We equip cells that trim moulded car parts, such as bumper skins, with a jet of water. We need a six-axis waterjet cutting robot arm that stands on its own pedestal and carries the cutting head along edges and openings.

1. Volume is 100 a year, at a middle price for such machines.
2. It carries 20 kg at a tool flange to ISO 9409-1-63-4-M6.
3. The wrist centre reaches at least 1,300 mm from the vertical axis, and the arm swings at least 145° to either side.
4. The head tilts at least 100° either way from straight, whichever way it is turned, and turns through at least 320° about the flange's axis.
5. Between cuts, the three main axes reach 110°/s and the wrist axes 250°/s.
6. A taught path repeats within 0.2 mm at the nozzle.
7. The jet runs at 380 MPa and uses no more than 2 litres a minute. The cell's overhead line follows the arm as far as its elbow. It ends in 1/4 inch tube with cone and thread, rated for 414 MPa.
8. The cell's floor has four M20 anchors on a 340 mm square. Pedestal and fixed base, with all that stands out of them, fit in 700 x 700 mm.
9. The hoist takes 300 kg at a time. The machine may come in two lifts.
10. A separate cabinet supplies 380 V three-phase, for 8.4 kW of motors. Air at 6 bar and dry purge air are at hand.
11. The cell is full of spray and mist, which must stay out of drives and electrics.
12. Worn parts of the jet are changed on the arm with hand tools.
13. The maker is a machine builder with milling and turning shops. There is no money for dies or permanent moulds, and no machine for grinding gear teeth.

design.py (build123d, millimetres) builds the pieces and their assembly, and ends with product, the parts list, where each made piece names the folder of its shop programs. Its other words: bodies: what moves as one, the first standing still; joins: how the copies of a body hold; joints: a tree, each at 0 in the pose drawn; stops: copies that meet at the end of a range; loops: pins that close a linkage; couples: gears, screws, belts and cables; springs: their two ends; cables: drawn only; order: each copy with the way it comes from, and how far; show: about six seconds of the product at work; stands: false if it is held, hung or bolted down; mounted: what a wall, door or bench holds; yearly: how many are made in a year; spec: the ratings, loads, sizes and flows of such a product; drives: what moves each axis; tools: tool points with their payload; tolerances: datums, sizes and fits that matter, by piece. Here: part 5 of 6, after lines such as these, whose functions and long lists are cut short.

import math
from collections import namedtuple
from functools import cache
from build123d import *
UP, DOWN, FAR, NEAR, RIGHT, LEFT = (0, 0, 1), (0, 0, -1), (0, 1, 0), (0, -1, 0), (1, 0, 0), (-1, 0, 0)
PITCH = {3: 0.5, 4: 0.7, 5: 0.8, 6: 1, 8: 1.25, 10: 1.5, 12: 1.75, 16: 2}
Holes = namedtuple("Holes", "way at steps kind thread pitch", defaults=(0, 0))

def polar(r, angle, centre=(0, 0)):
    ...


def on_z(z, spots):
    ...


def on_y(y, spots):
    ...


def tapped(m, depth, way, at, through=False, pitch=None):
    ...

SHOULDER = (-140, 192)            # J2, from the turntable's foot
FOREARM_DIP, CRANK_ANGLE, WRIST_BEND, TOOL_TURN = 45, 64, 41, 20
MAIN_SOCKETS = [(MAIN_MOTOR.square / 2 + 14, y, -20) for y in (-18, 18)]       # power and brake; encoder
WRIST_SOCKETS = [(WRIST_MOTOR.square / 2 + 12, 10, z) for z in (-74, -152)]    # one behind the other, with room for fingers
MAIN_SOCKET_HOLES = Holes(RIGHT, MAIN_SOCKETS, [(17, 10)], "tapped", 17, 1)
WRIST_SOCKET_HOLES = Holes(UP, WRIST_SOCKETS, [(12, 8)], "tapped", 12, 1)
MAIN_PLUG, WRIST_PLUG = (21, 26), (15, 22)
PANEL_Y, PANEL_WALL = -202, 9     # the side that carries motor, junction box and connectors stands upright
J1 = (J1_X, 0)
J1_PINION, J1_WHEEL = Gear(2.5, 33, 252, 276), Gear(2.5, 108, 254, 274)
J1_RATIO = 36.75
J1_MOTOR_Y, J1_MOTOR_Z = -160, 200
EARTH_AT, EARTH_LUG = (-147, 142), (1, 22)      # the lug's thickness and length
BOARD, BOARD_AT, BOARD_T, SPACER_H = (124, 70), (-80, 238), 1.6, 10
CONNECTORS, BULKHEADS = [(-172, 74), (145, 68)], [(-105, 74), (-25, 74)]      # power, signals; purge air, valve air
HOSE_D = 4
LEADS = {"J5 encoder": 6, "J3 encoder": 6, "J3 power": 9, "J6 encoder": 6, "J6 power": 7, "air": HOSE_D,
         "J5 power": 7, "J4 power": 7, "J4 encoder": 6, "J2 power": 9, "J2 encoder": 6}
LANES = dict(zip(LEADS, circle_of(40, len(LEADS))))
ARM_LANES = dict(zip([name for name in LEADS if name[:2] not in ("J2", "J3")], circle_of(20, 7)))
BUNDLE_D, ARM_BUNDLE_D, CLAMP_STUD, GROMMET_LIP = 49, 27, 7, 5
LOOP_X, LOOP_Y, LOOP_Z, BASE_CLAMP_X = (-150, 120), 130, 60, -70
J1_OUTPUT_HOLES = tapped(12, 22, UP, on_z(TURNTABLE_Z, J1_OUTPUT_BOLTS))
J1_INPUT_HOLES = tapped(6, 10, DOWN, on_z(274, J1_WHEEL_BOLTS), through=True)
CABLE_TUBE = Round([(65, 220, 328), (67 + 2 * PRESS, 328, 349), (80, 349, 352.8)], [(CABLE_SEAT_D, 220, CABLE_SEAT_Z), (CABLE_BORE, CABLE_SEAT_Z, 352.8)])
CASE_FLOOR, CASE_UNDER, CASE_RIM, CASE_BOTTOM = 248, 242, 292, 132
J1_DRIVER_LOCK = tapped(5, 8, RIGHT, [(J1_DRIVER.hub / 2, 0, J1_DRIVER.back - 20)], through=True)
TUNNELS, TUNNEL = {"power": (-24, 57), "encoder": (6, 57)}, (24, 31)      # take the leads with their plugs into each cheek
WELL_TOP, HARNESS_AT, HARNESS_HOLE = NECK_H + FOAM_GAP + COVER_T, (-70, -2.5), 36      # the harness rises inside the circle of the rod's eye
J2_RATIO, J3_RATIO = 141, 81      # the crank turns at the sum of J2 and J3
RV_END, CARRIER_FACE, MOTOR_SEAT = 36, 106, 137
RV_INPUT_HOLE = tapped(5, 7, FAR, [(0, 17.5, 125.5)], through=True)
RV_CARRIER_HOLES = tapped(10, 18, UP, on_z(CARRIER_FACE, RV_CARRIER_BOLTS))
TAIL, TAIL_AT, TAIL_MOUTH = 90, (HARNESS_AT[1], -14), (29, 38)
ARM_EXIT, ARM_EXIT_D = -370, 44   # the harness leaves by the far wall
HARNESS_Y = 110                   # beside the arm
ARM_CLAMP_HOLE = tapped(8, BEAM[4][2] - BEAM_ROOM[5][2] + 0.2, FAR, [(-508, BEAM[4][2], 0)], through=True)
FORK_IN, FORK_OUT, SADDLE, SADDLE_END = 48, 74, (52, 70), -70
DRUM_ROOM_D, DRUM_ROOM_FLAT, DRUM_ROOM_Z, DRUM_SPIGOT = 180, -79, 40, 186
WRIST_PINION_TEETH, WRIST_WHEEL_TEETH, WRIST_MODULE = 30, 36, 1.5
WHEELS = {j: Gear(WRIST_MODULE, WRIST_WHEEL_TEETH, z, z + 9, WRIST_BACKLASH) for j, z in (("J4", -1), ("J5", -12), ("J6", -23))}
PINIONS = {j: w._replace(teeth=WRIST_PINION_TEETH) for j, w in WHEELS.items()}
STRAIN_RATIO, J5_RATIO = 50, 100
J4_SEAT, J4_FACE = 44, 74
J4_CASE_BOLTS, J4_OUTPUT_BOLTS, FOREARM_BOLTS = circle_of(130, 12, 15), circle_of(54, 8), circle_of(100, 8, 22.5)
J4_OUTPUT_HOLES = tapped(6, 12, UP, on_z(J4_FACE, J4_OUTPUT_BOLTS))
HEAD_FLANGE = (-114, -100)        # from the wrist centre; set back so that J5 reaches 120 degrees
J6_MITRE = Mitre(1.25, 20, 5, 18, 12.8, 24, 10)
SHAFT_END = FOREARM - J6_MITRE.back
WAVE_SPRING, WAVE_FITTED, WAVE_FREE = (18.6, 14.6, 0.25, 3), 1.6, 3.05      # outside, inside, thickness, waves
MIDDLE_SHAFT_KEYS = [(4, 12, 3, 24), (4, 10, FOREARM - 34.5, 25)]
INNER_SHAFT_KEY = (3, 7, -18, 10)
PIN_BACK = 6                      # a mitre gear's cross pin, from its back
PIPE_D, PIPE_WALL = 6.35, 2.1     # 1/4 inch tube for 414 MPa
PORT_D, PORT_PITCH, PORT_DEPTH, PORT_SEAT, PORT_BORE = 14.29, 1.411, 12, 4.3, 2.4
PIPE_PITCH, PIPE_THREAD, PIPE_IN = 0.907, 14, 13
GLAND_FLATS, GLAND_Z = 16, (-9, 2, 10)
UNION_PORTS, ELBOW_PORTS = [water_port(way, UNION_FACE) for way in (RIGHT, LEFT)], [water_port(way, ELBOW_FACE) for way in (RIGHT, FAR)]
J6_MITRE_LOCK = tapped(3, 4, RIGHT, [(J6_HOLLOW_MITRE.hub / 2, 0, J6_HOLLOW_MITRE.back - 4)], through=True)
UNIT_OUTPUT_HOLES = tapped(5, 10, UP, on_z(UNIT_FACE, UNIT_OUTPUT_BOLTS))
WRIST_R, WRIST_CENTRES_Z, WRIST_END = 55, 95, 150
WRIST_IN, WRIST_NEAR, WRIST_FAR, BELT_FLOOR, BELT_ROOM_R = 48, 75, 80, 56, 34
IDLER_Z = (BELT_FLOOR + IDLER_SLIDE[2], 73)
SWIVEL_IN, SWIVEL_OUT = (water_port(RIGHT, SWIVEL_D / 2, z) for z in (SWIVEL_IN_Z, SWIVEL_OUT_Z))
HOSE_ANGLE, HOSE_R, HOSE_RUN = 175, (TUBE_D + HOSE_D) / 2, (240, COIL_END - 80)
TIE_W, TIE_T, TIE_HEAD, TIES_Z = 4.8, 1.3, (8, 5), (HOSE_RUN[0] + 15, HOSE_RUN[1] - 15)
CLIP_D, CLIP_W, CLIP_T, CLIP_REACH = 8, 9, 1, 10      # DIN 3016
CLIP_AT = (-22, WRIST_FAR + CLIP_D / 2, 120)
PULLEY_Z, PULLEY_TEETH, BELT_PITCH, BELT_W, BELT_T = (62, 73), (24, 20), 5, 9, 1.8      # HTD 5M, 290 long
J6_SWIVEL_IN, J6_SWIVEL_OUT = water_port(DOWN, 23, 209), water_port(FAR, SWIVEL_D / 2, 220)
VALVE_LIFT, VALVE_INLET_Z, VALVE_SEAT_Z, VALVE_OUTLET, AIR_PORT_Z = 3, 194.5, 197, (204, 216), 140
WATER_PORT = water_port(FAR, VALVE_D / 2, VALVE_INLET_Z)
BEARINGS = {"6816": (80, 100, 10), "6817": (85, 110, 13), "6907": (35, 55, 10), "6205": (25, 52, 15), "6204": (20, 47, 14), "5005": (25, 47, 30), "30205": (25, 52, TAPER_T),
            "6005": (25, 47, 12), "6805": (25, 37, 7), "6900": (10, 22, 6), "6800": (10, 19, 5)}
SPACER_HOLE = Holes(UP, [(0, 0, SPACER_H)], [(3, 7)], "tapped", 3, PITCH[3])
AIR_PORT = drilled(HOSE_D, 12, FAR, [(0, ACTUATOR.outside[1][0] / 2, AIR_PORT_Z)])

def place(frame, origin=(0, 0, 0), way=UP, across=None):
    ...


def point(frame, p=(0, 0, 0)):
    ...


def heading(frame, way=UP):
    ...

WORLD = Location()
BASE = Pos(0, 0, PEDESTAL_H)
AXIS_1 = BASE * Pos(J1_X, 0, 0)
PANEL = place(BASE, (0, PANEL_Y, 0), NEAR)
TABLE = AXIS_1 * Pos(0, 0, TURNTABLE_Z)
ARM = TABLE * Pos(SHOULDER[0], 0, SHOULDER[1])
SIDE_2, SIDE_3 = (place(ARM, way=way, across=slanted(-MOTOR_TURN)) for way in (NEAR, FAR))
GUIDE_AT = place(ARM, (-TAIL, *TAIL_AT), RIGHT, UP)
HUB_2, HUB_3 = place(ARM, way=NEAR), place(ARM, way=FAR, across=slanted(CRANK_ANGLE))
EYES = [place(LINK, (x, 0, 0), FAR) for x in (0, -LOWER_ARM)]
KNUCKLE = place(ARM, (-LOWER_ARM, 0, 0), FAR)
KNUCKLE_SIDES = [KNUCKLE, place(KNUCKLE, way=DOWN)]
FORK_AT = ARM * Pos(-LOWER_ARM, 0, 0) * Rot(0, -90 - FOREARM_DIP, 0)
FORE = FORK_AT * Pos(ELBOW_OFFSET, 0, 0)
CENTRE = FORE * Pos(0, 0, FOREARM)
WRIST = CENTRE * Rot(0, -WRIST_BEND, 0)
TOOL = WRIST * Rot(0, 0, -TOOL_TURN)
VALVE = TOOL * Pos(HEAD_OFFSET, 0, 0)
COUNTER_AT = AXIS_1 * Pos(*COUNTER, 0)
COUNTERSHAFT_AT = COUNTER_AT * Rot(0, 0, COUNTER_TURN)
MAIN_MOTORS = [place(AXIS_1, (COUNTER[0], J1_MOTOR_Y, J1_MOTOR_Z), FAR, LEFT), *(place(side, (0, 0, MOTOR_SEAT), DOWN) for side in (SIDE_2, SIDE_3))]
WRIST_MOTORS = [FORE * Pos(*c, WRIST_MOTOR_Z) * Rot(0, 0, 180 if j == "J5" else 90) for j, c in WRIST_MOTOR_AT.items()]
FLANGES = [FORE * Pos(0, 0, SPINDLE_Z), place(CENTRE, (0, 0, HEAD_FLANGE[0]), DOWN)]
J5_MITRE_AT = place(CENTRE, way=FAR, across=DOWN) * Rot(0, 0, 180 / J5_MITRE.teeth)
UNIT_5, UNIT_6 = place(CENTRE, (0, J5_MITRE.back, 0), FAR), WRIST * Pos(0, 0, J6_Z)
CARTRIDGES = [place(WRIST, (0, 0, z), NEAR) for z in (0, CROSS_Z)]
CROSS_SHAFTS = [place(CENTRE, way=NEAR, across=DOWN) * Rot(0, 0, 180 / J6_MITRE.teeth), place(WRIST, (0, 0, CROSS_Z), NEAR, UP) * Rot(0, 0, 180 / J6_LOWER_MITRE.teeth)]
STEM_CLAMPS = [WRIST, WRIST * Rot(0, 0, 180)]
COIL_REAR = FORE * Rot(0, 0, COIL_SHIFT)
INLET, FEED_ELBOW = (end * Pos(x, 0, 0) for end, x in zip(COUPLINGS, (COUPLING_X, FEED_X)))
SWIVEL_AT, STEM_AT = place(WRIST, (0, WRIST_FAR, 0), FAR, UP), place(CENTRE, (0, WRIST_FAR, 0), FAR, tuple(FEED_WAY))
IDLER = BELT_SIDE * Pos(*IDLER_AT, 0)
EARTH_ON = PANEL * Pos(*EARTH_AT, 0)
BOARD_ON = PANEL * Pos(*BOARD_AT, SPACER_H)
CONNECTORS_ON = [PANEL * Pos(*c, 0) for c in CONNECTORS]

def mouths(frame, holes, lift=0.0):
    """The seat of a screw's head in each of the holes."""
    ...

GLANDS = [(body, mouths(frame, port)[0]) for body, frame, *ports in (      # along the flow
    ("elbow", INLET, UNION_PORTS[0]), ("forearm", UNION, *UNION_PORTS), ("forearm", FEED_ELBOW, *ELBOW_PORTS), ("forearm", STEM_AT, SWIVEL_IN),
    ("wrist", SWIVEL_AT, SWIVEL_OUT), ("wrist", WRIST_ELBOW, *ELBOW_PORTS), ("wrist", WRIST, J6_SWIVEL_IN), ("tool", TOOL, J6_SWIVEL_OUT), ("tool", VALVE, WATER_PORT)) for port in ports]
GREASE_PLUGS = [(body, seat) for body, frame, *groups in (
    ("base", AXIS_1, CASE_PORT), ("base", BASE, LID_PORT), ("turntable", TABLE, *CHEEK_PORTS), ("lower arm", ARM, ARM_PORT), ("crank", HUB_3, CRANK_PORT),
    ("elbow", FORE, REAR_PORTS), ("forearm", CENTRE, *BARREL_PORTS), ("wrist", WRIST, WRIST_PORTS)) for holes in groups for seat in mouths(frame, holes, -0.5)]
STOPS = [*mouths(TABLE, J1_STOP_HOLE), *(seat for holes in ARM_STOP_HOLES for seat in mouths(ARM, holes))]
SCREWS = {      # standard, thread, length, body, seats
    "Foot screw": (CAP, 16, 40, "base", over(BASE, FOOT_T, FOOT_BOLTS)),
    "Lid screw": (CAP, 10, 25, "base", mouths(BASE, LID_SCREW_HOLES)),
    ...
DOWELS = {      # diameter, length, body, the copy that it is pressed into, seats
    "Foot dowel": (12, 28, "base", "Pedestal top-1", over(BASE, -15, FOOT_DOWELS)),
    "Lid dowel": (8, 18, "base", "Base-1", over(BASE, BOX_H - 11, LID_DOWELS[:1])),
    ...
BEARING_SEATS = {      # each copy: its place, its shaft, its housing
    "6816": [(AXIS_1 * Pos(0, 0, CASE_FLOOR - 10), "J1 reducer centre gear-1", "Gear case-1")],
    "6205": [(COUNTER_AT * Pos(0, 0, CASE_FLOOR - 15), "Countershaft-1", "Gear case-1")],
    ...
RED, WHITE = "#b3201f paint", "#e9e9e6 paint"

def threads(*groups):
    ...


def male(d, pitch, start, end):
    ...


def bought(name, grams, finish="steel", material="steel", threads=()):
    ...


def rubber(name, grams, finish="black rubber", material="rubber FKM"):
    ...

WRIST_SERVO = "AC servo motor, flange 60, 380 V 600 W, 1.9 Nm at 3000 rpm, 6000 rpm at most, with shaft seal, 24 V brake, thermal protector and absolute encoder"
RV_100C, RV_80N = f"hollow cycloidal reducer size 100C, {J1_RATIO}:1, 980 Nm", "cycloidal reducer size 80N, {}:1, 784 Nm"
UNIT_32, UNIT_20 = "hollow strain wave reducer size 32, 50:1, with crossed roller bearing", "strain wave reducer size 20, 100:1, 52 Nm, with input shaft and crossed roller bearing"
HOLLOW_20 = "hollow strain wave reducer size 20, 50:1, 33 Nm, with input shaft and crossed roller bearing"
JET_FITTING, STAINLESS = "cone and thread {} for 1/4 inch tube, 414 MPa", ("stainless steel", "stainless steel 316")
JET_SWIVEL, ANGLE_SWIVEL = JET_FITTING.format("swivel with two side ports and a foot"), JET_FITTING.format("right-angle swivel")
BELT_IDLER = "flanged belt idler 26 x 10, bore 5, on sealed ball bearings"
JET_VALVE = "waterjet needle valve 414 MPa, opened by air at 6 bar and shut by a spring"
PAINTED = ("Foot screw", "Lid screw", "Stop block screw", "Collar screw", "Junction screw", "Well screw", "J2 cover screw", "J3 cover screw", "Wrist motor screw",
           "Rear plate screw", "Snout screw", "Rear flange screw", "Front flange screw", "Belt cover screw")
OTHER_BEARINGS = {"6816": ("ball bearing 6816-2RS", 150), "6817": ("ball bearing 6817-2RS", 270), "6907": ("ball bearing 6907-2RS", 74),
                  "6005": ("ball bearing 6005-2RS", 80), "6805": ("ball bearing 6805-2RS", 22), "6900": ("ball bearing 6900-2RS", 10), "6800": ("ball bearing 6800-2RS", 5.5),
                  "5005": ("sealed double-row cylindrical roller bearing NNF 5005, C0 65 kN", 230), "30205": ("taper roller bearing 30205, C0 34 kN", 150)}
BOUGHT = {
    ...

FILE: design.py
    "Wrist motor brake": bought(WRIST_SERVO, 280, "blackened steel"), "Wrist motor encoder": bought(WRIST_SERVO, 40, "black plastic"),
    "J1 reducer case": bought(RV_100C, 7800), "J1 reducer output": bought(RV_100C, 10200, threads=threads(J1_OUTPUT_HOLES)),
    "J1 reducer centre gear": bought(RV_100C, 1500, threads=threads(J1_INPUT_HOLES)),
    **{f"{j} reducer {part}": bought(RV_80N.format(ratio), grams, threads=holes) for j, ratio in (("J2", J2_RATIO), ("J3", J3_RATIO))
       for part, grams, holes in (("case", 4900, ()), ("carrier", 4400, threads(RV_CARRIER_HOLES)), ("input gear", 430, threads(RV_INPUT_HOLE)))},
    "J4 reducer case": bought(UNIT_32, 1600), "J4 reducer output": bought(UNIT_32, 1100, threads=threads(J4_OUTPUT_HOLES)), "J4 wave generator": bought(UNIT_32, 400),
    "Wrist reducer case": bought(UNIT_20, 560), "Wrist reducer output": bought(UNIT_20, 620, threads=threads(UNIT_OUTPUT_HOLES)), "Wrist wave generator": bought(UNIT_20, 140),
    "J6 reducer case": bought(HOLLOW_20, 560), "J6 reducer output": bought(HOLLOW_20, 615, threads=threads(UNIT_OUTPUT_HOLES)), "J6 wave generator": bought(HOLLOW_20, 130),
    "J1 driving mitre gear": bought("hardened mitre gear with a long hub, module 2.5, 22 teeth, bore 22 F7", 380, threads=threads(J1_DRIVER_LOCK)),
    "J1 driven mitre gear": bought("hardened mitre gear, module 2.5, 22 teeth, bore 22", 250),
    "J5 driving mitre gear": bought("hardened mitre gear, module 1.5, 28 teeth, bore 25", 100), "J5 driven mitre gear": bought("hardened mitre gear, module 1.5, 28 teeth, bore 10", 70),
    "J6 mitre gear": bought("hardened mitre gear, module 1.25, 20 teeth, bore 10", 22),
    "J6 lower mitre gear": bought("hardened mitre gear, module 1.25, 24 teeth, bore 10", 27), "J6 input mitre gear": bought("hardened mitre gear, module 1.25, 24 teeth, bore 15", 24, threads=threads(J6_MITRE_LOCK)),
    "Upper pulley": bought("timing pulley HTD 5M, 24 teeth", 30, "aluminium", "aluminium"), "Lower pulley": bought("timing pulley HTD 5M, 20 teeth", 21, "aluminium", "aluminium"),
    "Belt": rubber("timing belt HTD 290-5M-9", 10, material="rubber CR"), "Idler hub": bought(BELT_IDLER, 8), "Idler roller": bought(BELT_IDLER, 22),
    "Countershaft key": bought("parallel key DIN 6885 A 6x6x22", 6), "J5 wheel key": bought("parallel key DIN 6885 A 4x4x12", 1.4),
    "J5 mitre key": bought("parallel key DIN 6885 A 4x4x10", 1.1), "J6 wheel key": bought("parallel key DIN 6885 A 3x3x7", 0.5),
    "Circlip": {**bought("circlip DIN 471 24x1.2", 1.8, "blackened steel", "spring steel"), "flexible": True},
    "Bore circlip": {**bought("circlip DIN 472 52x2", 8, "blackened steel", "spring steel"), "flexible": True},
    "Wave spring": {**bought(f"wave spring for a bearing of 19, free height {WAVE_FREE}, 53 N at {WAVE_FITTED}", 0.2, "blackened steel", "spring steel"), "flexible": True},
    "Mitre pin": {"bought": "ISO2338 3x18"}, "Hub pin": {"bought": "ISO2338 3x24"},
    "J1 seal": rubber("lip seal 180x200x15 FKM", 150), "Cable tube seal": rubber("lip seal 65x85x8 FKM", 30), "Input seal": rubber("lip seal 35x52x7 FKM", 13),
    "J4 seal": rubber("lip seal 90x110x12 FKM", 55), "J5 seal": rubber("lip seal 90x100x7 FKM", 18), "J6 seal": rubber("lip seal 70x92x7 FKM", 32),
    "Elbow seal": rubber("lip seal 35x52x7 FKM", 13), "Pipe seal": rubber("lip seal 10x16x4 FKM", 1), "Cross shaft seal": rubber("lip seal 10x19x7 FKM", 2.5),
    "Middle shaft seal": rubber("lip seal 28x40x7 FKM", 8), "J5 belt side seal": rubber("lip seal 35x47x7 FKM with dust lip and stainless spring", 10),
    "Bearing cap O-ring": {"bought": "ORING 59x2"}, "Rear plate O-ring": {"bought": f"ORING {DRUM_SPIGOT - 3}x2"}, "Snout O-ring": {"bought": "ORING 121x2"},

    "Grease plug": bought("taper screw plug DIN 906 M8x1", 2.5, RED, threads=male(8, 1, 0, -8)), "Access plug": bought("taper screw plug DIN 906 M20x1.5", 20, RED, threads=male(20, 1.5, 0, -10)),
    "Lifting plug": bought("blanking screw M12x10 with a locking and sealing patch", 7, RED, threads=male(12, PITCH[12], 0, -10)),
    "Stop buffer": rubber("polyurethane sleeve 19.5x30x24, 95 Shore A", 11, material="TPU"),
    "Crank buffer": bought("polyurethane buffer 40x12 on an M8 stud", 40, "black rubber", "TPU", male(8, PITCH[8], 0, -20)),
    "Well grommet": rubber("split sealing grommet 36 for seven leads", 10, material="rubber EPDM"), "Arm grommet": rubber("split sealing grommet 44 for seven leads", 20, material="rubber EPDM"),
    "Guide insert": rubber("split sealing insert for a bore of 32, 14 long, for seven leads", 10, material="rubber EPDM"),
    "Window plug": rubber("rubber blanking plug 30", 8, material="rubber EPDM"),
    **{name: bought(f"rubber-lined cable clamp {d} on an M8 stud", grams, "zinc steel", threads=male(8, PITCH[8], 0, -CLAMP_STUD))
       for name, d, grams in (("Base clamp", BUNDLE_D, 95), ("Arm clamp", ARM_BUNDLE_D, 65), ("Elbow clamp", ARM_BUNDLE_D, 55))},
    "Hose tie": {**bought(f"cable tie {TIE_W} x 300", 2, "#b3201f plastic", "PA6"), "flexible": True},
    "Hose clip": bought(f"rubber-lined P-clip DIN 3016 {HOSE_D} x {CLIP_W}", 2, "zinc steel"),
    "Main plug": bought("keyed servo plug M17 with cord grip, 630 V 20 A", 45, "black plastic", "zinc", male(17, 1, 0, -9)),
    "Wrist plug": bought("keyed servo plug M12 with cord grip, 630 V 8 A", 18, "black plastic", "zinc", male(12, 1, 0, -7)),
    "Power connector": bought("keyed panel connector for motors and brakes, 35 poles with earth, 500 V 13 A, 22 A peak", 140, "black plastic", "zinc"),
    "Signal connector": bought("keyed panel connector for encoders, 24 poles, 50 V 5 A", 120, "black plastic", "zinc"),
    **{f"{name} bulkhead": bought(f"bulkhead coupling for {d} mm air hose", 60, "black plastic", "aluminium", male(20, 1.5, 0, -16)) for name, d in (("Purge", 6), ("Air", HOSE_D))},
    "Earth lug": bought("crimped ring lug M6 for 4 mm2", 2, "brass", "copper"), "Toothed washer": bought("toothed lock washer DIN 6797 A 6.4", 0.3, "zinc steel", "spring steel"),
    "Board spacer": bought("hexagon spacer M3x10, male and female", 2, "brass", "brass", threads(SPACER_HOLE) + male(3, 0.5, 0, -6)),
    "Coupling": bought(JET_FITTING.format("coupling on a foot"), 150, *STAINLESS, threads(*UNION_PORTS)), "Coil union": bought(JET_FITTING.format("union"), 55, *STAINLESS, threads(*UNION_PORTS)),
    "Feed elbow": bought(JET_FITTING.format("elbow on a foot"), 210, *STAINLESS, threads(*ELBOW_PORTS)), "Wrist elbow": bought(JET_FITTING.format("elbow"), 150, *STAINLESS, threads(*ELBOW_PORTS)),
    "Gland": bought(JET_FITTING.format("anti-vibration gland with collar"), 23, *STAINLESS,
                    male(PORT_D, PORT_PITCH, GLAND_Z[1], GLAND_Z[0]) + threads(tapped(PIPE_D, -GLAND_Z[0], UP, [(0, 0, 0)], through=True, pitch=PIPE_PITCH))),
    "Swivel housing": bought(JET_SWIVEL, 340, *STAINLESS, threads(SWIVEL_OUT)), "Swivel stem": bought(JET_SWIVEL, 180, *STAINLESS, threads(SWIVEL_IN)),
    "J6 swivel housing": bought(ANGLE_SWIVEL, 180, *STAINLESS, threads(J6_SWIVEL_OUT)), "J6 swivel stem": bought(ANGLE_SWIVEL, 40, *STAINLESS, threads(J6_SWIVEL_IN)),
    "Valve body": bought(JET_VALVE, 430, *STAINLESS, threads(WATER_PORT, Holes(UP, [(0, 0, VALVE_OUTLET[1])], [(16, 12)], "tapped", 16, 1.5))),
    "Valve actuator": bought(JET_VALVE, 520, "black paint", "aluminium", threads(Holes(DOWN, [(0, 0, 94)], [(10, 8)], "tapped", 10, 1))),
    "Valve needle": bought(JET_VALVE, 90, "stainless steel", "stainless steel 420"),
    "Silencer": bought("sintered bronze silencer M10x1", 15, "brass", "brass", male(10, 1, 88, 100)),
    "Orifice": bought("sapphire orifice 0.25 mm in a steel mount", 3, "stainless steel", "stainless steel 420"),
    "Port plug": bought("stainless screw plug M6", 9, "stainless steel", "stainless steel 316", male(6, 1, 0, -6)),
    "Focusing tube": bought("carbide focusing tube 7 x 1 x 66", 38, "steel", "tungsten carbide"),
    "Splash guard": rubber("waterjet splash guard 80", 25, "#2f9e54 plastic", "TPU"),
    "Bumper": {**bought("car bumper skin, the workpiece", 3400, "white plastic", "PP"), "prop": True},
    **{name: {"bought": f"{s[0]} M{s[1]}x{s[2]}", **({"finish": RED} if name in PAINTED else {})} for name, s in SCREWS.items()},
    **{name: bought(f"diamond dowel pin {d[0]} x {d[1]}, hardened and ground, for pressing in", 6) if "diamond" in name else {"bought": f"ISO2338 {d[0]}x{d[1]}"} for name, d in DOWELS.items()},
    **{f"Bearing {size} {ring} ring": bought(OTHER_BEARINGS[size][0], OTHER_BEARINGS[size][1] * share) if size in OTHER_BEARINGS else {"bought": f"BEARING {size}"}
       for size in BEARINGS for ring, share in zip(("inner", "outer"), (0.66, 0.34) if size == "30205" else (0.4, 0.6))}}

COUNT = {**dict.fromkeys(["Coil", "Pedestal wall", "Pedestal rear wall", "Lifting plug", "Shoulder gasket", "Bore circlip", "Elbow seal", "Pipe seal", "Cross shaft seal", "Stem clamp", "Hose tie"], 2),
         "Arm stop pin": 3, "Pedestal rib": 4, "Board spacer": 4,
         **{name: len(row[4]) for name, row in {**SCREWS, **DOWELS}.items()}}


def each(*names):
    """The copies of these pieces; a name with a number stands for itself."""
    return [c for n in names for c in ([n] if n.rpartition("-")[2].isdigit() else [f"{n}-{k + 1}" for k in range(COUNT.get(n, 1))])]


def some(name, *numbers):
    return [f"{name}-{n}" for n in numbers]


def motor(kind, n, parts=("stator", "brake", "encoder")):
    return [f"{kind} motor {part}-{n}" for part in parts]


def whole_motor(kind, n):
    return motor(kind, n, ("stator", "rotor", "brake", "encoder"))


def unit(name):
    return [f"{name} {part}-1" for part in ("reducer case", "reducer output", "wave generator")]


def bearing(size, n=1):
    return [f"Bearing {size} {ring} ring-{n}" for ring in ("inner", "outer")]


BODIES = {
    "base": each("Pedestal foot", "Pedestal top", "Base", "Gear case", "Bearing cap"),
    "J1 rotor": each("Main motor rotor-1", "J1 driving mitre gear-1"),
    "countershaft": each("Countershaft", "Countershaft key", "J1 driven mitre gear-1"),
    "centre gear": each("J1 reducer centre gear", "Centre wheel"),
    "turntable": each("Turntable", "J1 reducer output", "Cable tube", "Well cover", "Well grommet", "J2 reducer carrier", "J3 reducer carrier", *motor("Main", 2), *motor("Main", 3),
                      "Cable bush", "Well gasket", "Crank buffer", "Stop pin", "Stop buffer-1", "Lifting plug", "Shoulder gasket",
                      *some("Main plug", 3, 4, 5, 6), *(f"{name}-{n}" for name in ("Shoulder cover", "Motor plate", "Input seal") for n in (1, 2))),
    "J2 rotor": each("Main motor rotor-2", "J2 reducer input gear"),
    "J3 rotor": each("Main motor rotor-3", "J3 reducer input gear"),
    "lower arm": each("Lower arm", "J2 reducer case", "Harness guide", "Guide insert", "Arm grommet", "Arm clamp", "Window plug", "Bore circlip", "Elbow seal", "Arm stop pin", *some("Stop buffer", 2, 3, 4)),
    "crank": each("Crank", "J3 reducer case", "Rod pin-1", "Rod spacer-1", "End washer-1"),
    "rod": each("Link rod", "Eye cap-1", "Eye cap-2"),
    "elbow": each("Elbow housing", "Elbow bracket", "Elbow pin", "Elbow sleeve", "Elbow spacer", "Rod pin-2", "Rod spacer-2", "End washer-2", "End washer-3", "Rear plate", "Rear plate O-ring",
                  "J4 reducer case", "Snout cap", "Snout O-ring", "J4 seal", "Coil bracket", "Coupling", "Elbow clamp", *some("Wrist plug", *range(1, 7)),
                  *(c for n in (1, 2, 3) for c in motor("Wrist", n))),
    **{f"{j} rotor": each(f"Wrist motor rotor-{n}", f"{j} pinion", f"Pinion washer-{n}") for n, j in enumerate(PINIONS, 1)},
    "J4 input": each("J4 wave generator", "J4 wheel"),
    "forearm": each("Spindle", "J4 reducer output", "Forearm tube", "Forearm flange-1", "Forearm flange-2", "Wrist head", "Head sleeve", "Middle shaft seal", "J5 belt side seal",
                    "Wrist reducer case-1", "Coil", "Coil union", "Coil post", "Feed elbow", "Feed pipe", "Swivel strap", "Swivel stem", "Hose tie"),
    "J5 wheel": each("J5 wheel"), "J6 wheel": each("J6 wheel"), "crossing mitre": each("J6 mitre gear-2", "Mitre pin-2"),
    "middle shaft": each("Middle shaft", "Circlip", "Wave spring", "J5 wheel key", "J5 mitre key", "J5 driving mitre gear"),
    "inner shaft": each("Inner shaft", "J6 wheel key", "Shaft spacer", "Shaft washer", "J6 mitre gear-1", "Mitre pin-1"),
    "J5 input": each("Wrist wave generator-1", "J5 driven mitre gear", "Hub pin-1"),
    "wrist": each("Wrist body", "Drive cheek", "Wrist reducer output-1", "J6 reducer case", "Belt", "Belt gasket", "Belt cover", "J5 seal", "J6 seal",
                  "Idler slide", "Idler hub", "Swivel housing", "Nipple", "Wrist elbow", "Wrist pipe", "Torque tube", "Stem clamp", "J6 swivel stem",
                  *some("Cartridge", 1, 2), *some("Cartridge sleeve", 1, 2), "Cross shaft seal", "Hose clip"),
    "idler": each("Idler roller"),
    "upper cross shaft": each("Cross shaft-1", "Upper pulley", "Hub pin-2"),
    "lower cross shaft": each("Cross shaft-2", "J6 lower mitre gear", "Mitre pin-3", "Lower pulley", "Hub pin-3"),
    "J6 input": each("J6 wave generator", "J6 input mitre gear"),
    "tool": each("Tool flange", "J6 reducer output", "Head bracket", "Valve body", "Valve actuator", "Silencer", "Nozzle tube", "Orifice", "Nozzle nut", "Port plug", "Focusing tube", "Splash guard",
                 "Pipe seal", "J6 swivel housing", "Head pipe"),
    "needle": each("Valve needle")}
for name, body in [*((n, s[3]) for n, s in SCREWS.items()), *((n, d[2]) for n, d in DOWELS.items())]:
    BODIES[body] += each(name)
for name, seats in (("Gland", GLANDS), ("Grease plug", GREASE_PLUGS)):
    for n, (body, seat) in enumerate(seats, 1):
        BODIES[body] += some(name, n)
RING_SEATS = [(ring, seat) for size, seats in BEARING_SEATS.items() for n, row in enumerate(seats, 1) for ring, seat in zip(bearing(size, n), row[1:])]
for ring, seat in RING_SEATS:
    next(members for members in BODIES.values() if seat in members).append(ring)

PRESSED = [*(pair for pair in RING_SEATS if pair[0] != bearing("6800", 2)[1]), *((c, d[3]) for name, d in DOWELS.items() for c in each(name)),
           ("J1 seal-1", "Base lid-1"), ("Cable tube seal-1", "Gear case-1"), ("Input seal-1", "Motor plate-1"), ("Input seal-2", "Motor plate-2"), ("J4 seal-1", "Snout cap-1"),
           ("J5 seal-1", "Drive cheek-1"), ("J6 seal-1", "Wrist body-1"), ("Cable tube-1", "J1 reducer output-1"),
           # These two gears are keyed, and slid on warm with retaining compound; the mesh holds each mitre gear on its shoulder
           ("J1 driven mitre gear-1", "Countershaft-1"), ("J5 driving mitre gear-1", "Middle shaft-1"),
           ("Rod spacer-1", "Crank-1"), ("Rod spacer-2", "Elbow bracket-1"), *((seal, "Lower arm-1") for seal in each("Elbow seal")), ("Cable bush-1", "Cable tube-1"), ("Guide insert-1", "Harness guide-1"),
           ("Stop pin-1", "Turntable-1"), *((pin, "Lower arm-1") for pin in each("Arm stop pin")), *zip(some("Stop buffer", 1, 2, 3, 4), each("Stop pin", "Arm stop pin")),
           ("Torque tube-1", "Wrist body-1"), *((seal, "Tool flange-1") for seal in each("Pipe seal")), ("Middle shaft seal-1", "Head sleeve-1"), ("J5 belt side seal-1", "Wrist head-1"),
           *((f"Cartridge sleeve-{n}", f"Cartridge-{n}") for n in (1, 2)), *((f"Cross shaft seal-{n}", f"Cartridge sleeve-{n}") for n in (1, 2)),
           ("Head sleeve-1", "Wrist head-1"), ("Eye cap-1", "Link rod-1"), ("Eye cap-2", "Link rod-1"), ("Splash guard-1", "Focusing tube-1"),
           *((f"Mitre pin-{n}", f"J6 mitre gear-{n}") for n in (1, 2)), ("Mitre pin-3", "J6 lower mitre gear-1"),
           ("Hub pin-1", "J5 driven mitre gear-1"), ("Hub pin-2", "Upper pulley-1"), ("Hub pin-3", "Lower pulley-1")]
COLUMN_WALLS = each("Pedestal wall", "Pedestal rear wall")
WELDED = [*((wall, plate) for wall in COLUMN_WALLS for plate in each("Pedestal foot", "Pedestal top")), *((rib, "Pedestal foot-1") for rib in each("Pedestal rib")),
          *zip(COLUMN_WALLS, COLUMN_WALLS[1:] + COLUMN_WALLS[:1]), *zip(each("Pedestal rib"), COLUMN_WALLS),
          ("Forearm tube-1", "Forearm flange-1"), ("Forearm tube-1", "Forearm flange-2")]      # MAG fillet welds


def hinge(name, on, frame, way=UP, span=None, moves=None, **more):
    return {"name": name, "type": "hinge", "on": on, "moves": moves or name, "at": point(frame), "axis": heading(frame, way), **({"range": list(span)} if span else {}), **more}


def others_held(axis):
    """While one axis runs alone, the controller holds the other five."""
    return {f"J{n}": 0 for n in range(1, 7) if n != axis}


# Ranges count from the pose as drawn. J2 is positive upward, J3 as the elbow opens; the parallel link leaves J3 115 degrees against the lower arm.
# The crank's angle is the sum of the two, and ends at 88 degrees. Buffered stops lie 1 to 2 degrees past the ends of J1 and J3, the low end of J2
# and that end of the crank; those of J3 and the crank in series also bound the high end of J2. The controller ends the wrist's ranges, and keeps
# wrist and head off pedestal, floor, forearm and pipes: with the valve turned toward the forearm it stops J5 at 75 degrees from straight.
JOINTS = [
    hinge("J1", "base", TABLE, UP, (-165, 165), "turntable"),
    hinge("J2", "turntable", ARM, FAR, (-40, 160), "lower arm", after={"J3": -72}),
    hinge("J3", "lower arm", KNUCKLE, UP, (-80, 35), "elbow"),
    hinge("J4", "elbow", FORE * Pos(0, 0, J4_FACE), UP, (-180, 180), "forearm", after=others_held(4)),
    hinge("J5", "forearm", CENTRE, FAR, (WRIST_BEND - 120, WRIST_BEND + 120), "wrist", after={**others_held(5), "J6": TOOL_TURN - 90, "crank": 0, "rod": 0}),      # with the head to the side
    hinge("J6", "wrist", WRIST * Pos(0, 0, WRIST_END), UP, (TOOL_TURN - 270, TOOL_TURN + 90), "tool", after=others_held(6)),
    hinge("crank", "turntable", HUB_3, UP, (-112, 88), after={"J3": -72}), hinge("rod", "crank", EYES[0]),
    hinge("centre gear", "base", AXIS_1 * Pos(0, 0, CASE_FLOOR)), hinge("countershaft", "base", COUNTER_AT * Pos(0, 0, J1_MOTOR_Z)), hinge("J1 rotor", "base", MAIN_MOTORS[0]),
    hinge("J2 rotor", "turntable", MAIN_MOTORS[1]), hinge("J3 rotor", "turntable", MAIN_MOTORS[2], DOWN),
    hinge("J4 input", "elbow", FORE * Pos(0, 0, J4_SEAT)), *(hinge(f"{j} rotor", "elbow", m) for j, m in zip(PINIONS, WRIST_MOTORS)),
    hinge("J5 input", "forearm", UNIT_5), hinge("middle shaft", "forearm", CENTRE * Pos(0, 0, -46)), hinge("inner shaft", "forearm", FORE * Pos(0, 0, SHAFT_END)),
    hinge("idler", "wrist", IDLER * Pos(0, 0, sum(IDLER_Z) / 2)),
    hinge("J6 input", "wrist", UNIT_6), *(hinge(name, "wrist", c * Pos(0, 0, 40)) for name, c in zip(("upper cross shaft", "lower cross shaft"), CARTRIDGES)),
    *(hinge(f"{j} wheel", "elbow", FORE * Pos(0, 0, WHEELS[j].start + 4)) for j in ("J5", "J6")), hinge("crossing mitre", "forearm", CARTRIDGES[0] * Pos(0, 0, J6_MITRE.back - PIN_BACK)),
    # Air lifts the needle, and the valve's own spring shuts it
    {"name": "valve", "type": "slide", "on": "tool", "moves": "needle", "at": point(VALVE, (0, 0, 150)), "axis": heading(VALVE, DOWN), "range": [0, VALVE_LIFT], "holds_by": "load"}]


def loop(a, b, frame, p=(0, 0, 0)):
    return {"between": [a, b], "at": point(frame, p), "axis": heading(frame)}


# The wrist is a differential: three gears mesh on another link than their shaft runs in, so J4 turns the motors of J5 and J6 too,
# and J5 that of J6. Each of these gears counts its angle from the link that it meshes on, and its key or pin closes the loop.
LOOPS = [loop("rod", "elbow", EYES[1]),
         loop("J5 wheel", "middle shaft", FORE, (MIDDLE_SHAFT_KEYS[0][3] / 2, 0, MIDDLE_SHAFT_KEYS[0][2])),
         loop("crossing mitre", "upper cross shaft", CROSS_SHAFTS[0], (0, J6_MITRE.bore / 2, J6_MITRE.back - PIN_BACK)),
         loop("J6 wheel", "inner shaft", FORE, (INNER_SHAFT_KEY[3] / 2, 0, INNER_SHAFT_KEY[2]))]


def couple(follows, drive, ratio, *between, **more):
    return {"follows": follows, "drive": drive, "ratio": ratio, "between": each(*between), **more}


SPUR = WRIST_WHEEL_TEETH / WRIST_PINION_TEETH
COUPLES = [
    couple("centre gear", "J1", -J1_RATIO, "J1 reducer centre gear", "J1 reducer output", unit=True),
    couple("countershaft", "centre gear", -J1_WHEEL.teeth / J1_PINION.teeth, "Countershaft", "Centre wheel"),
    couple("J1 rotor", "countershaft", -1, "J1 driving mitre gear-1", "J1 driven mitre gear-1"),
    couple("J2 rotor", "J2", J2_RATIO, "J2 reducer input gear", "J2 reducer case", unit=True),
    couple("J3 rotor", "crank", J3_RATIO, "J3 reducer input gear", "J3 reducer case", unit=True),
    couple("J4 input", "J4", -STRAIN_RATIO, "J4 wave generator", "J4 reducer output", unit=True),
    couple("J4 rotor", "J4 input", -SPUR, "J4 pinion", "J4 wheel"),
    couple("J5 input", "J5", -J5_RATIO, "Wrist wave generator-1", "Wrist reducer output-1", unit=True),
    couple("middle shaft", "J5 input", 1, "J5 driving mitre gear", "J5 driven mitre gear"),
    couple("J5 rotor", "J5 wheel", -SPUR, "J5 pinion", "J5 wheel"),
    couple("J6 input", "J6", -STRAIN_RATIO, "J6 wave generator", "J6 reducer output", unit=True),
    couple("lower cross shaft", "J6 input", -1, "J6 lower mitre gear", "J6 input mitre gear"),
    couple("upper cross shaft", "lower cross shaft", PULLEY_TEETH[1] / PULLEY_TEETH[0], "Upper pulley", "Lower pulley", belt="Belt-1"),
    couple("inner shaft", "crossing mitre", 1, "J6 mitre gear-1", "J6 mitre gear-2"),
    couple("J6 rotor", "J6 wheel", -SPUR, "J6 pinion", "J6 wheel")]


def put(names, frame=None, way=UP, travel=150, **more):
    names = [c for n in ([names] if isinstance(names, str) else names) for c in ([n] if n[0] == "@" else each(n))]
    return {"put": names, **({"from": heading(frame, way), "travel": travel} if frame else {}), **more}


def fasten(name, *numbers, travel=150):
    return put(some(name, *numbers) if numbers else name, SCREWS[name][4][numbers[0] - 1 if numbers else 0], UP, travel)


def moves(frame, *steps):
    return [[round(far * v, 3) for v in heading(frame, way)] for way, far in steps]


def beside_tube(name):
    """Screws that come in from the side, between the forearm's flanges."""
    return [put(copy, path=moves(flange, (UP, 30), ((*spot, 0), 150))) for flange in [FLANGES[name.startswith("Front")]] for copy, spot in zip(each(name), FOREARM_BOLTS)]


def group(name, steps, frame, way=UP, travel=150):
    return [{"group": name, "steps": steps}, put("@" + name, frame, way, travel)]


def glands(*numbers):
    """Each is screwed onto its pipe from the tip."""
    return [put(f"Gland-{n}", GLANDS[n - 1][1], DOWN, 30) for n in numbers]


def pipe(name, first, into):
    """A pipe with its two glands, which goes into the port of one of them."""
    return group(f"{name.lower()} set", [put(name), *glands(first, first + 1)], GLANDS[into - 1][1], UP, 30)


def grease_plugs(*numbers):
    return [put(f"Grease plug-{n}", GREASE_PLUGS[n - 1][1], UP, 30) for n in numbers]


def stop(n, pin):
    return [put(pin, STOPS[n - 1]), put(f"Stop buffer-{n}", STOPS[n - 1])]


def knuckle(n):
    return [put(names, KNUCKLE_SIDES[n - 1]) for names in (f"Bore circlip-{n}", bearing("30205", n), f"Elbow seal-{n}")]


def shoulder(n, side):
    j = f"J{n}"
    return [*group(f"{j} motor plate", [put(f"Motor plate-{n - 1}"), put(f"Input seal-{n - 1}", side)], side, UP, 250), fasten(f"{j} carrier screw"), fasten(f"{j} plate screw"),
            *group(f"{j} motor", [put(whole_motor("Main", n)), put(f"{j} reducer input gear", side, DOWN), fasten(f"{j} input screw"),
                                  put(some("Main plug", 2 * n - 1, 2 * n), side, RIGHT)], side, UP, 300),
            fasten(f"{j} motor screw", travel=250), put(f"Shoulder gasket-{n - 1}", side), put(f"Shoulder cover-{n - 1}", side), fasten(f"{j} cover screw")]


def cartridge(n, mitre, pulley):
    side, shaft = CARTRIDGES[n - 1], CROSS_SHAFTS[n - 1]
    return [*group(f"cartridge {n}", [
        put(f"Cartridge-{n}"), *group(f"cross shaft {n}", [put(f"Cross shaft-{n}"), put(bearing("6900", 2 * n - 1), side)], side, DOWN),
        *group(f"sleeve {n}", [put(f"Cartridge sleeve-{n}"), put(f"Cross shaft seal-{n}", side, DOWN)], side, DOWN),
        put(bearing("6900", 2 * n), side, DOWN), put(mitre, side, DOWN), put(f"Mitre pin-{n + 1}", shaft, FAR), put(pulley, side), put(f"Hub pin-{n + 1}", shaft, FAR)], side),
        fasten("Cartridge screw", *range(4 * n - 3, 4 * n + 1))]


GEAR_CASE_STEPS = [
    put("Gear case"), put("Cable tube seal", BASE), put(bearing("6816"), BASE),
    *group("countershaft set", [put("Countershaft"), put(bearing("6205"), BASE, DOWN), put("Countershaft key", COUNTERSHAFT_AT, RIGHT)], BASE, UP, 250),
    put("J1 driven mitre gear-1", BASE, DOWN),
    *group("bearing cap set", [put("Bearing cap"), put("Bearing cap O-ring", BASE), put(bearing("6204"), BASE)], BASE, DOWN),
    fasten("Bearing cap screw"), *grease_plugs(1), put("Gear case dowel", BASE)]
J1_STEPS = [
    put("Base lid"), put(["J1 reducer case", "J1 reducer output", "J1 reducer centre gear"], BASE, DOWN), fasten("J1 case screw"), put("J1 seal", BASE),
    put("Centre wheel", BASE, DOWN), fasten("Centre wheel screw"), *group("gear case set", GEAR_CASE_STEPS, BASE, DOWN), fasten("Gear case screw", travel=250)]
SHAFT_STEPS = [
    put("Middle shaft"), *group("head sleeve set", [put("Head sleeve"), put("Middle shaft seal", FORE)], FORE), put(bearing("6005"), FORE),
    put("J5 mitre key", FORE, RIGHT), put("J5 driving mitre gear", FORE),
    *group("inner shaft set", [put("Inner shaft"), put(bearing("6800", 1), FORE), put("J6 mitre gear-1", FORE), put("Mitre pin-1", FORE, FAR)], FORE, UP, 800),
    put("Wave spring", FORE, DOWN), put(bearing("6800", 2), FORE, DOWN)]
FOREARM_STEPS = [
    put("Wrist head"), *grease_plugs(9, 10), put(bearing("6907"), CENTRE, FAR), put("J5 belt side seal", CENTRE, NEAR), *group("shafts", SHAFT_STEPS, FORE, DOWN),
    *group("forearm weldment", [put("Forearm tube"), put("Forearm flange-1", FORE, DOWN), put("Forearm flange-2", FORE)], FORE, DOWN, 700), *beside_tube("Front flange screw")]
COIL_STEPS = [put("Coil union"), *pipe("Coil-1", 1, 2), *pipe("Coil-2", 3, 3), put("Coupling", INLET, LEFT, 20), put("Feed elbow", FEED_ELBOW, LEFT, 20)]
SWIVEL_STEPS = [put(["Swivel housing", "Swivel stem"]), *pipe("Nipple", 7, 7), put("Wrist elbow", WRIST), put("Swivel strap", STEM_AT, RIGHT), *pipe("Feed pipe", 5, 6)]
ELBOW_STEPS = [
    put("Elbow housing"), *group("J4 reducer", [put(unit("J4")), put("J4 wheel", FORE, DOWN), fasten("J4 wheel screw", 1), fasten("J4 wheel screw", 2)], FORE, DOWN), fasten("J4 case screw"),
    *group("snout cap set", [put("Snout cap"), put("Snout O-ring", FORE, DOWN), put(bearing("6817"), FORE), put("J4 seal", FORE)], FORE), fasten("Snout screw"),
    *group("spindle set", [put("Spindle"), put(bearing("6805"), FORE)], FORE), fasten("Spindle screw"),
    *group("forearm set", FOREARM_STEPS, FORE, UP, 300), *beside_tube("Rear flange screw"), put("Coil bracket", COIL_REAR, FAR), fasten("Coil bracket screw"),
    *group("coil set", COIL_STEPS, FORE, UP, 600), fasten("Rear coupling screw"),
    put("J5 wheel key", path=moves(FORE, (RIGHT, 2.6), (DOWN, 100))), put("J5 wheel", FORE, DOWN), put("Circlip", FORE, DOWN), put("Shaft spacer", FORE, DOWN),
    put("J6 wheel key", path=moves(FORE, (RIGHT, 5), (DOWN, 100))), put("J6 wheel", FORE, DOWN), put("Shaft washer", FORE, DOWN), fasten("Inner shaft screw"),
    put("Rear plate dowel", FORE, DOWN), *group("rear plate set", [put("Rear plate"), put("Rear plate O-ring", FORE)], FORE, DOWN, 200), fasten("Rear plate screw"),
    *(step for n, j in enumerate(PINIONS, 1) for step in [
        *group(f"{j} motor", [put(whole_motor("Wrist", n)), put(f"{j} pinion", FORE), put(f"Pinion washer-{n}", FORE), fasten(f"{j} pinion screw")], FORE, DOWN, 300),
        fasten("Wrist motor screw", *range(4 * n - 3, 4 * n + 1), travel=220)]),
    *group("J5 reducer", [put(unit("Wrist")), put("J5 driven mitre gear", UNIT_5, DOWN), put("Hub pin-1", J5_MITRE_AT, FAR)], UNIT_5),
    fasten("J5 case screw"), *group("wrist body set", [put("Wrist body"), put("Wrist pipe", WRIST, DOWN), put("Torque tube", WRIST)], WRIST, NEAR, 200),
    *cartridge(1, "J6 mitre gear-2", "Upper pulley"), put("Cheek dowel", WRIST, FAR),
    *group("cheek set", [put("Drive cheek"), put("J5 seal", WRIST, NEAR)], WRIST, FAR), fasten("J5 output screw"), fasten("Cheek screw"),
    *cartridge(2, "J6 lower mitre gear", "Lower pulley"), put("Idler slide", WRIST, NEAR), fasten("Slide screw"), put("Belt", WRIST, NEAR), put(["Idler hub", "Idler roller"], WRIST, NEAR), fasten("Idler screw"),
    put("Belt gasket", WRIST, NEAR), put("Belt cover", WRIST, NEAR), fasten("Belt cover screw"),
    *group("J6 reducer", [put(unit("J6")), put("J6 input mitre gear", WRIST, DOWN), fasten("J6 mitre screw")], WRIST),
    fasten("J6 case screw"), put("J6 seal", WRIST), put("Tool flange", WRIST), fasten("Tool flange screw"), put("Pipe seal-1", WRIST), put("Pipe seal-2", WRIST), put("Tool dowel", WRIST),
    *glands(9, 10), *group("J5 swivel set", SWIVEL_STEPS, WRIST, FAR), fasten("J5 swivel screw", travel=40), put("Coil post", FORE, RIGHT), fasten("Front coupling screw"),
    put(["Saddle dowel", "Saddle diamond pin"], FORE, LEFT), *group("bracket set", [put("Elbow bracket"), put("Rod spacer-2", ARM, NEAR)], FORE, LEFT), fasten("Saddle screw")]
LOWER_ARM_STEPS = [
    put("Lower arm"), *(step for n, pin in enumerate(each("Arm stop pin"), 2) for step in stop(n, pin)), put(["J2 reducer case", "J2 reducer carrier"], HUB_2), fasten("J2 case screw"),
    *knuckle(1), put("Elbow sleeve", ARM, NEAR), *knuckle(2), put(["Arm grommet", "Arm clamp"], ARM, FAR), put("Window plug", ARM),
    {"group": "guide set", "steps": [put("Harness guide"), put("Guide insert", GUIDE_AT, DOWN)]}, put("@guide set", path=moves(ARM, (RIGHT, 3), (UP, 200))), fasten("Guide screw", travel=250)]
ORDER = [
    put("Pedestal foot"), *(put(c, BASE) for c in COLUMN_WALLS + each("Pedestal rib")), put("Pedestal top", BASE),
    put("Foot dowel", BASE), put("Base floor", BASE), put("Floor gasket", BASE), put("Base", BASE), fasten("Foot screw"), put("Base clamp", path=moves(BASE, (NEAR, 50), (UP, 300))),
    put(["Lid dowel", "Lid diamond pin"], BASE), *group("J1 drive", J1_STEPS, BASE, UP, 300), fasten("Lid screw"), put("Stop block", BASE), fasten("Stop block screw"),
    *group("J1 motor", [put(whole_motor("Main", 1)), put("J1 driving mitre gear-1", BASE, FAR), fasten("J1 mitre screw")], PANEL, UP, 250), fasten("J1 motor screw", travel=220),
    *(put(f"Main plug-{n}", path=moves(BASE, (LEFT, 31), (NEAR, 150))) for n in (1, 2)),
    put("Collar gasket", PANEL), put("Motor collar", PANEL), fasten("Collar screw"), put(["Power connector", "Signal connector", "Purge bulkhead", "Air bulkhead"], PANEL), fasten("Connector screw"),
    put("Earth lug", PANEL), put("Toothed washer", PANEL), fasten("Earth screw"),
    *group("cable tube set", [put("Cable tube"), put("Cable bush", BASE, DOWN)], BASE),
    *group("turntable set", [put("Turntable"), *stop(1, "Stop pin")], BASE), fasten("Turntable screw", travel=350), put("Well gasket", BASE, UP, 300),
    *group("well cover set", [put("Well cover"), put("Well grommet", BASE)], BASE, UP, 300), fasten("Well screw", travel=300), put("Crank buffer", BASE),
    *group("lower arm set", LOWER_ARM_STEPS, BASE, UP, 300), *shoulder(2, SIDE_2),
    *group("crank set", [put("Crank"), put("Rod spacer-1", ARM, NEAR), put(["J3 reducer case", "J3 reducer carrier"], HUB_3), fasten("J3 case screw")], BASE, UP, 300), *shoulder(3, SIDE_3),
    put("Elbow spacer", ARM, FAR), *group("upper arm", ELBOW_STEPS, FORE, RIGHT, 300), put("Elbow pin", ARM, NEAR, 200), put("End washer-3", ARM, FAR), fasten("Elbow pin screw"),
    *group("rod set", [put("Link rod"), put(bearing("5005", 1), ARM, NEAR), put(bearing("5005", 2), ARM, NEAR), put(some("Rod pin", 1, 2), ARM, NEAR)], ARM, NEAR, 400),
    put(some("End washer", 1, 2), ARM, FAR), fasten("Crank pin screw"), fasten("Lever pin screw"), put(some("Eye cap", 1, 2), ARM, NEAR, 400),
    put("Elbow clamp", ARM, FAR), *(put(f"Wrist plug-{n}", path=moves(FORE, (UP, 15), (NEAR if n in (3, 4) else FAR, 100))) for n in range(1, 7)),
    *grease_plugs(*range(2, 9), 11, 12), put("Access plug", BASE, RIGHT), put("Lifting plug", BASE),
    put(["J6 swivel housing", "J6 swivel stem"], TOOL), *(put(f"Stem clamp-{n}", half, FAR, 80) for n, half in enumerate(STEM_CLAMPS, 1)),
    fasten("Stem clamp screw", 1), fasten("Stem clamp screw", 2), put("Head bracket", TOOL), fasten("Head bracket screw"), fasten("J6 swivel screw"),
    *group("valve set", [put(["Valve body", "Valve actuator", "Valve needle"]), put("Silencer", TOOL, DOWN)], TOOL, DOWN), *pipe("Head pipe", 11, 11), fasten("Clamp screw"), put("Nozzle tube", TOOL),
    *group("nozzle", [put("Nozzle nut"), put("Orifice", TOOL, DOWN), put("Port plug", TOOL, NEAR), put("Focusing tube", TOOL), fasten("Nozzle screw"), put("Splash guard", TOOL)], TOOL, UP, 60),
    put("Hose tie", in_place="tied"), put("Hose clip", WRIST, FAR), fasten("Hose clip screw"),
    put("Board spacer", PANEL), put("Battery board", PANEL), fasten("Board screw"), put("Junction gasket", PANEL), put("Junction box", PANEL), fasten("Junction screw"),
    put("Bumper", WORLD, LEFT, 600)]


# ---------------------------------------------------------------- cables and hose
# The cabinet is left out; its cables end at the base's two connectors.
#   380 V three-phase, from the six servo drivers: power connector -> one screened lead to each motor's power plug.
#       J1 to J3: 5.5 A, 16.5 A peak, 4 x 1.5 mm2.  J4 to J6: 1.7 A, 5.1 A peak, 4 x 0.5 mm2.  The fourth core earths the motor and its link.
#       A green and yellow wire of 4 mm2 runs from the connector's earth pin to a screw of its own on the base's bare panel.
#       Each driver has its breaker, and reads the motor's thermal protector through the encoder.
#   24 V 4 A, from the drivers' brake outputs: a pair in each power lead; 0.9 A for J1 to J3, 0.35 A for J4 to J6.
#       The cabinet's stop button and the cell's door open the drivers' contactor and this rail, so the brakes fall in;
#       they also vent the valve's air, so the jet shuts, and dump the pump's pressure.
#   5 V 1 A and six RS-485 pairs, from the drivers' encoder inputs: signal connector -> trunk -> battery board -> one lead to each encoder's plug.
#   3.6 V 1 mA, from the lithium cell on the battery board: a pair in each encoder lead, which keeps the count of turns.
#   Water at 380 MPa, 1.7 l/min: the cell's overhead whip, a coiled line with a swivel at each end, follows J1 to J3. It is left out like the cabinet,
#       and is clamped to the elbow bracket -> rear coupling -> coil (J4) -> feed pipe -> swivel (J5) -> wrist pipe -> swivel (J6) -> head pipe -> valve.
#   Air at 6 bar, from the cabinet's solenoid valve: bulkhead -> hose in the harness, then wound round J4, J5 and J6 -> actuator.
#   Dry air at 20 mbar: purge bulkhead -> base, junction box, well and cheeks, which floor, gaskets and the well's grommet close.
BEND = 4.5      # radius of a cable's bends, in diameters
ENCODER_HEADERS, TRUNK_HEADER, HEADER_H = [(19 * (k - 2.5), -20) for k in range(6)], (0, 2), 10
BOW = [(HARNESS_AT[0] - SHOULDER[0], -42), (12, -3), (-58, -14)]      # corners of the harness's free bow, from J2; it is 215 long between grommet and guide
BOW_LIFT = {"J5 power": 10, "air": 10, "J5 encoder": -10}      # its innermost and outermost leads cross to the bundle's core, which evens out their lengths

ELBOW_LOOP = (24, 63, 36)      # its loop at J3, 170 long between the clamps: corners past the arm's clamp and behind the axis, and the radius
POLES = {"J1": 90, "J2": 270, "J3": 30, "J4": 210, "J5": 330, "J6": 150}      # each lead's angle on the power connector


def cable(d, finish, corners):
    """Runs straight from corner to corner, with an arc in each."""
    spots = [Vector(point(frame, p)) for body, frame, p, radius in corners]
    ways = [(b - a).normalized() for a, b in zip(spots, spots[1:])]
    turns = [0, *(math.radians(a.get_angle(b)) for a, b in zip(ways, ways[1:])), 0]
    need = [(corner[3] or BEND * d) * math.tan(turn / 2) for corner, turn in zip(corners, turns)]
    room = [min(1, (q - p).length / max(a + b, 1)) for p, q, a, b in zip(spots, spots[1:], need, need[1:])]
    through = [(corners[0][0], spots[0], ways[0])]
    for n in range(1, len(spots) - 1):
        t, before, after = need[n] * min(room[n - 1], room[n]), ways[n - 1], ways[n]
        crown = spots[n] + (after - before) * (t / (2 + 2 * math.cos(turns[n] / 2)))
        arc = [(spots[n] - before * t, before), *[(crown, (before + after).normalized())] * (turns[n] > 0.8), (spots[n] + after * t, after)]
        for p, way in arc:
            through += [(corners[n][0], p, way)] * (min((p - through[-1][1]).length, (p - spots[-1]).length) > 4)
    through.append((corners[-1][0], spots[-1], ways[-1]))
    return {"d": d, "finish": finish, "through": [[body, [round(v, 2) for v in p], [round(v, 4) for v in way]] for body, p, way in through]}


def via(body, frame, *points, radius=0):
    return [(body, frame, p, radius) for p in points]


def beside(route, offset):
    """The way of a lead that keeps its place in a bundle."""
    spots, offset, lead = [Vector(point(frame, p)) for body, frame, p, radius in route], Vector(offset), []
    ways = [(b - a).normalized() for a, b in zip(spots, spots[1:])]
    for corner, spot, before, after in zip(route, spots, ways[:1] + ways, ways + ways[-1:]):
        offset -= before * (offset.dot(after) / (1 + before.dot(after)))
        lead += via(corner[0], WORLD, spot + offset, radius=corner[3])
        offset -= after * offset.dot(after)
    return lead


def from_panel(spot, behind):
    return via("base", BASE, *on_y(PANEL_Y + behind, [spot]), *on_y(PANEL_Y + 60, [spot]))


def power(n):
    return from_panel(polar(11, POLES[f"J{n}"], CONNECTORS[0]), 14)


def from_board(n):
    x, y = ENCODER_HEADERS[6 - n]
    down = J1_MOTOR_Z + MAIN_SOCKETS[0][1] - BOARD_AT[1] - 6 * (n - 1)
    return via("base", BOARD_ON, (x, y, BOARD_T + HEADER_H), (x, y, 36), (x, down, 36), (x, down, -32 if n == 1 else -70))


def up_the_tube(name):
    """Through the base's clamp, round the loop and into the cable tube."""
    turns = [J1, (LOOP_X[1], 0), (LOOP_X[1], LOOP_Y), (LOOP_X[0], LOOP_Y), (LOOP_X[0], 20)]
    return beside(via("base", BASE, (*J1, CABLE_TUBE.outside[0][1]), *on_z(LOOP_Z, turns)), LANES[name])[::-1]


def to_plug(body, frame, holes, n, plug, ahead):
    seat = mouths(frame, holes)[n]
    return via(body, seat, (0, 0, plug[1] + ahead), (0, 0, plug[1]))


def to_shoulder(n, kind):
    name, side, (x, z) = f"J{n} {kind}", 2 * n - 5, TUNNELS[kind]
    upper = kind == "encoder"
    return (up_the_tube(name) + via("turntable", TABLE, (*LANES[name], z), (26 if upper else -30, side * 45, z), (x, side * 85, z), (x, side * (MOTOR_SEAT - MAIN_SOCKETS[0][2]), z))
            + to_plug("turntable", MAIN_MOTORS[n - 1], MAIN_SOCKET_HOLES, int(upper == (n == 3)), MAIN_PLUG, 8 if upper else 22))


def to_elbow(name):
    """Up through the well's grommet, in a free bow round J2 to the guide on the lower arm, out of that arm's far wall,
    and in a loop under the axis of J3 from clamp to clamp."""
    (x, y), z, clamp = HARNESS_AT, TAIL_AT[1], ARM_CLAMP_HOLE.at[0][0]
    bow = [(across, up + BOW_LIFT.get(name, 0)) for across, up in BOW[:-1]] + BOW[-1:]
    route = (via("turntable", TABLE, (x, y, 52), (x, y, WELL_TOP + 3))
             + via("lower arm", ARM, *on_y(y, bow), radius=60)
             + via("lower arm", ARM, (-170, y, z), (-270, y, 0), (ARM_EXIT, y, 0), (ARM_EXIT, HARNESS_Y, 0), (clamp - ELBOW_LOOP[0], HARNESS_Y, 0))
             + via("lower arm", FORK_AT, (-ELBOW_LOOP[1], HARNESS_Y, 0), radius=ELBOW_LOOP[2])
             + via("elbow", FORK_AT, (SADDLE[1] + 8, HARNESS_Y, 0)))
    return up_the_tube(name) + via("turntable", TABLE, (*LANES[name], 26 + LANES[name][0] / 3)) + beside(route, ARM_LANES[name])


def to_wrist_motor(n, name):
    k = int("encoder" in name)
    x, y, z = point(FORE.inverse() * WRIST_MOTORS[n - 4], WRIST_SOCKETS[k])
    ahead, lane = (34, 26)[k], HARNESS_Y + 12 * k + ARM_LANES[name][1]
    return to_elbow(name) + via("elbow", FORE, (x, lane, z + WRIST_PLUG[1] + ahead)) + to_plug("elbow", WRIST_MOTORS[n - 4], WRIST_SOCKET_HOLES, k, WRIST_PLUG, ahead)


def wound(bodies, frame, radius, start, sweep, z):
    """Loose turns of hose round a joint's axis, which wind and unwind with it."""
    count = math.ceil(abs(sweep) / 90)
    step = sweep / count
    corner = radius / math.cos(math.radians(step / 2))
    return [(bodies[2 * k >= count], frame, (*polar(corner, start + step * (k + 0.5)), z[0] + (z[1] - z[0]) * k / (count - 1)), radius) for k in range(count)]


LEAD, HOSE, EARTH = "black rubber", "#b3201f plastic", "#9acd32 plastic"
CABLES = [
    cable(9, LEAD, power(1) + via("base", BASE, (CONNECTORS[0][0], PANEL_Y + 60, J1_MOTOR_Z + MAIN_SOCKETS[1][1])) + to_plug("base", MAIN_MOTORS[0], MAIN_SOCKET_HOLES, 1, MAIN_PLUG, 60)),
    cable(6, LEAD, from_board(1) + to_plug("base", MAIN_MOTORS[0], MAIN_SOCKET_HOLES, 0, MAIN_PLUG, 10)),
    cable(8, LEAD, via("base", BOARD_ON, (*TRUNK_HEADER, BOARD_T + HEADER_H), (*TRUNK_HEADER, 50), (0, -100, 50), (0, -100, -60))
          + via("base", BASE, (20, -90, 50), (CONNECTORS[1][0], -90, CONNECTORS[1][1])) + from_panel(CONNECTORS[1], 14)[::-1]),
    *(cable(LEADS[f"J{n} {kind}"], LEAD, start(n) + to_shoulder(n, kind)) for kind, start in (("power", power), ("encoder", from_board)) for n in (2, 3)),
    *(cable(LEADS[f"J{n} {kind}"], LEAD, start(n) + to_wrist_motor(n, f"J{n} {kind}")) for kind, start in (("power", power), ("encoder", from_board)) for n in (4, 5, 6)),
    cable(4, EARTH, via("base", EARTH_ON, (EARTH_LUG[1], 0, 3.2), (45, 0, 3.2), (45, 0, -52)) + via("base", CONNECTORS_ON[0], (30, 0, -52), (0, 0, -52), (0, 0, -14))),
    cable(HOSE_D, HOSE, from_panel(BULKHEADS[1], 16) + to_elbow("air") + via("elbow", FORE, (-50, 110, 60), (-50, 70, 176))
          + wound(("elbow", "forearm"), FORE, 53, 180, 3 * 360 - 30, (176, 189)) + via("forearm", FORE, (-55, 4, 192), *((*polar(HOSE_R, HOSE_ANGLE), z) for z in HOSE_RUN))
          + via("forearm", CENTRE, (-26, 70, HEAD_FLANGE[0] - 20), (-24, 70, -86), (-22, 141, -70))
          + wound(("forearm", "wrist"), place(CENTRE, (0, WRIST_FAR, 0), FAR), 22, 180, 3 * 360 - WRIST_BEND, (61, 49)) + via("wrist", WRIST, (-22, 129, 25), *((*CLIP_AT[:2], z) for z in (80, 153)))
          + wound(("wrist", "tool"), WRIST, 58, 56, 34 - TOOL_TURN - 2 * 360, (153, 161)) + via("tool", VALVE, (-50, 58, 161), (0, 60, AIR_PORT_Z), AIR_PORT.at[0]))]


def pose(seconds, *angles, jet=False):
    """A step of the trimming cycle; with the jet open the robot cuts at a steady feed."""
    return {"move": {**{f"J{n}": a for n, a in enumerate(angles, 1)}, "valve": VALVE_LIFT * jet}, "seconds": seconds, "steady": jet}
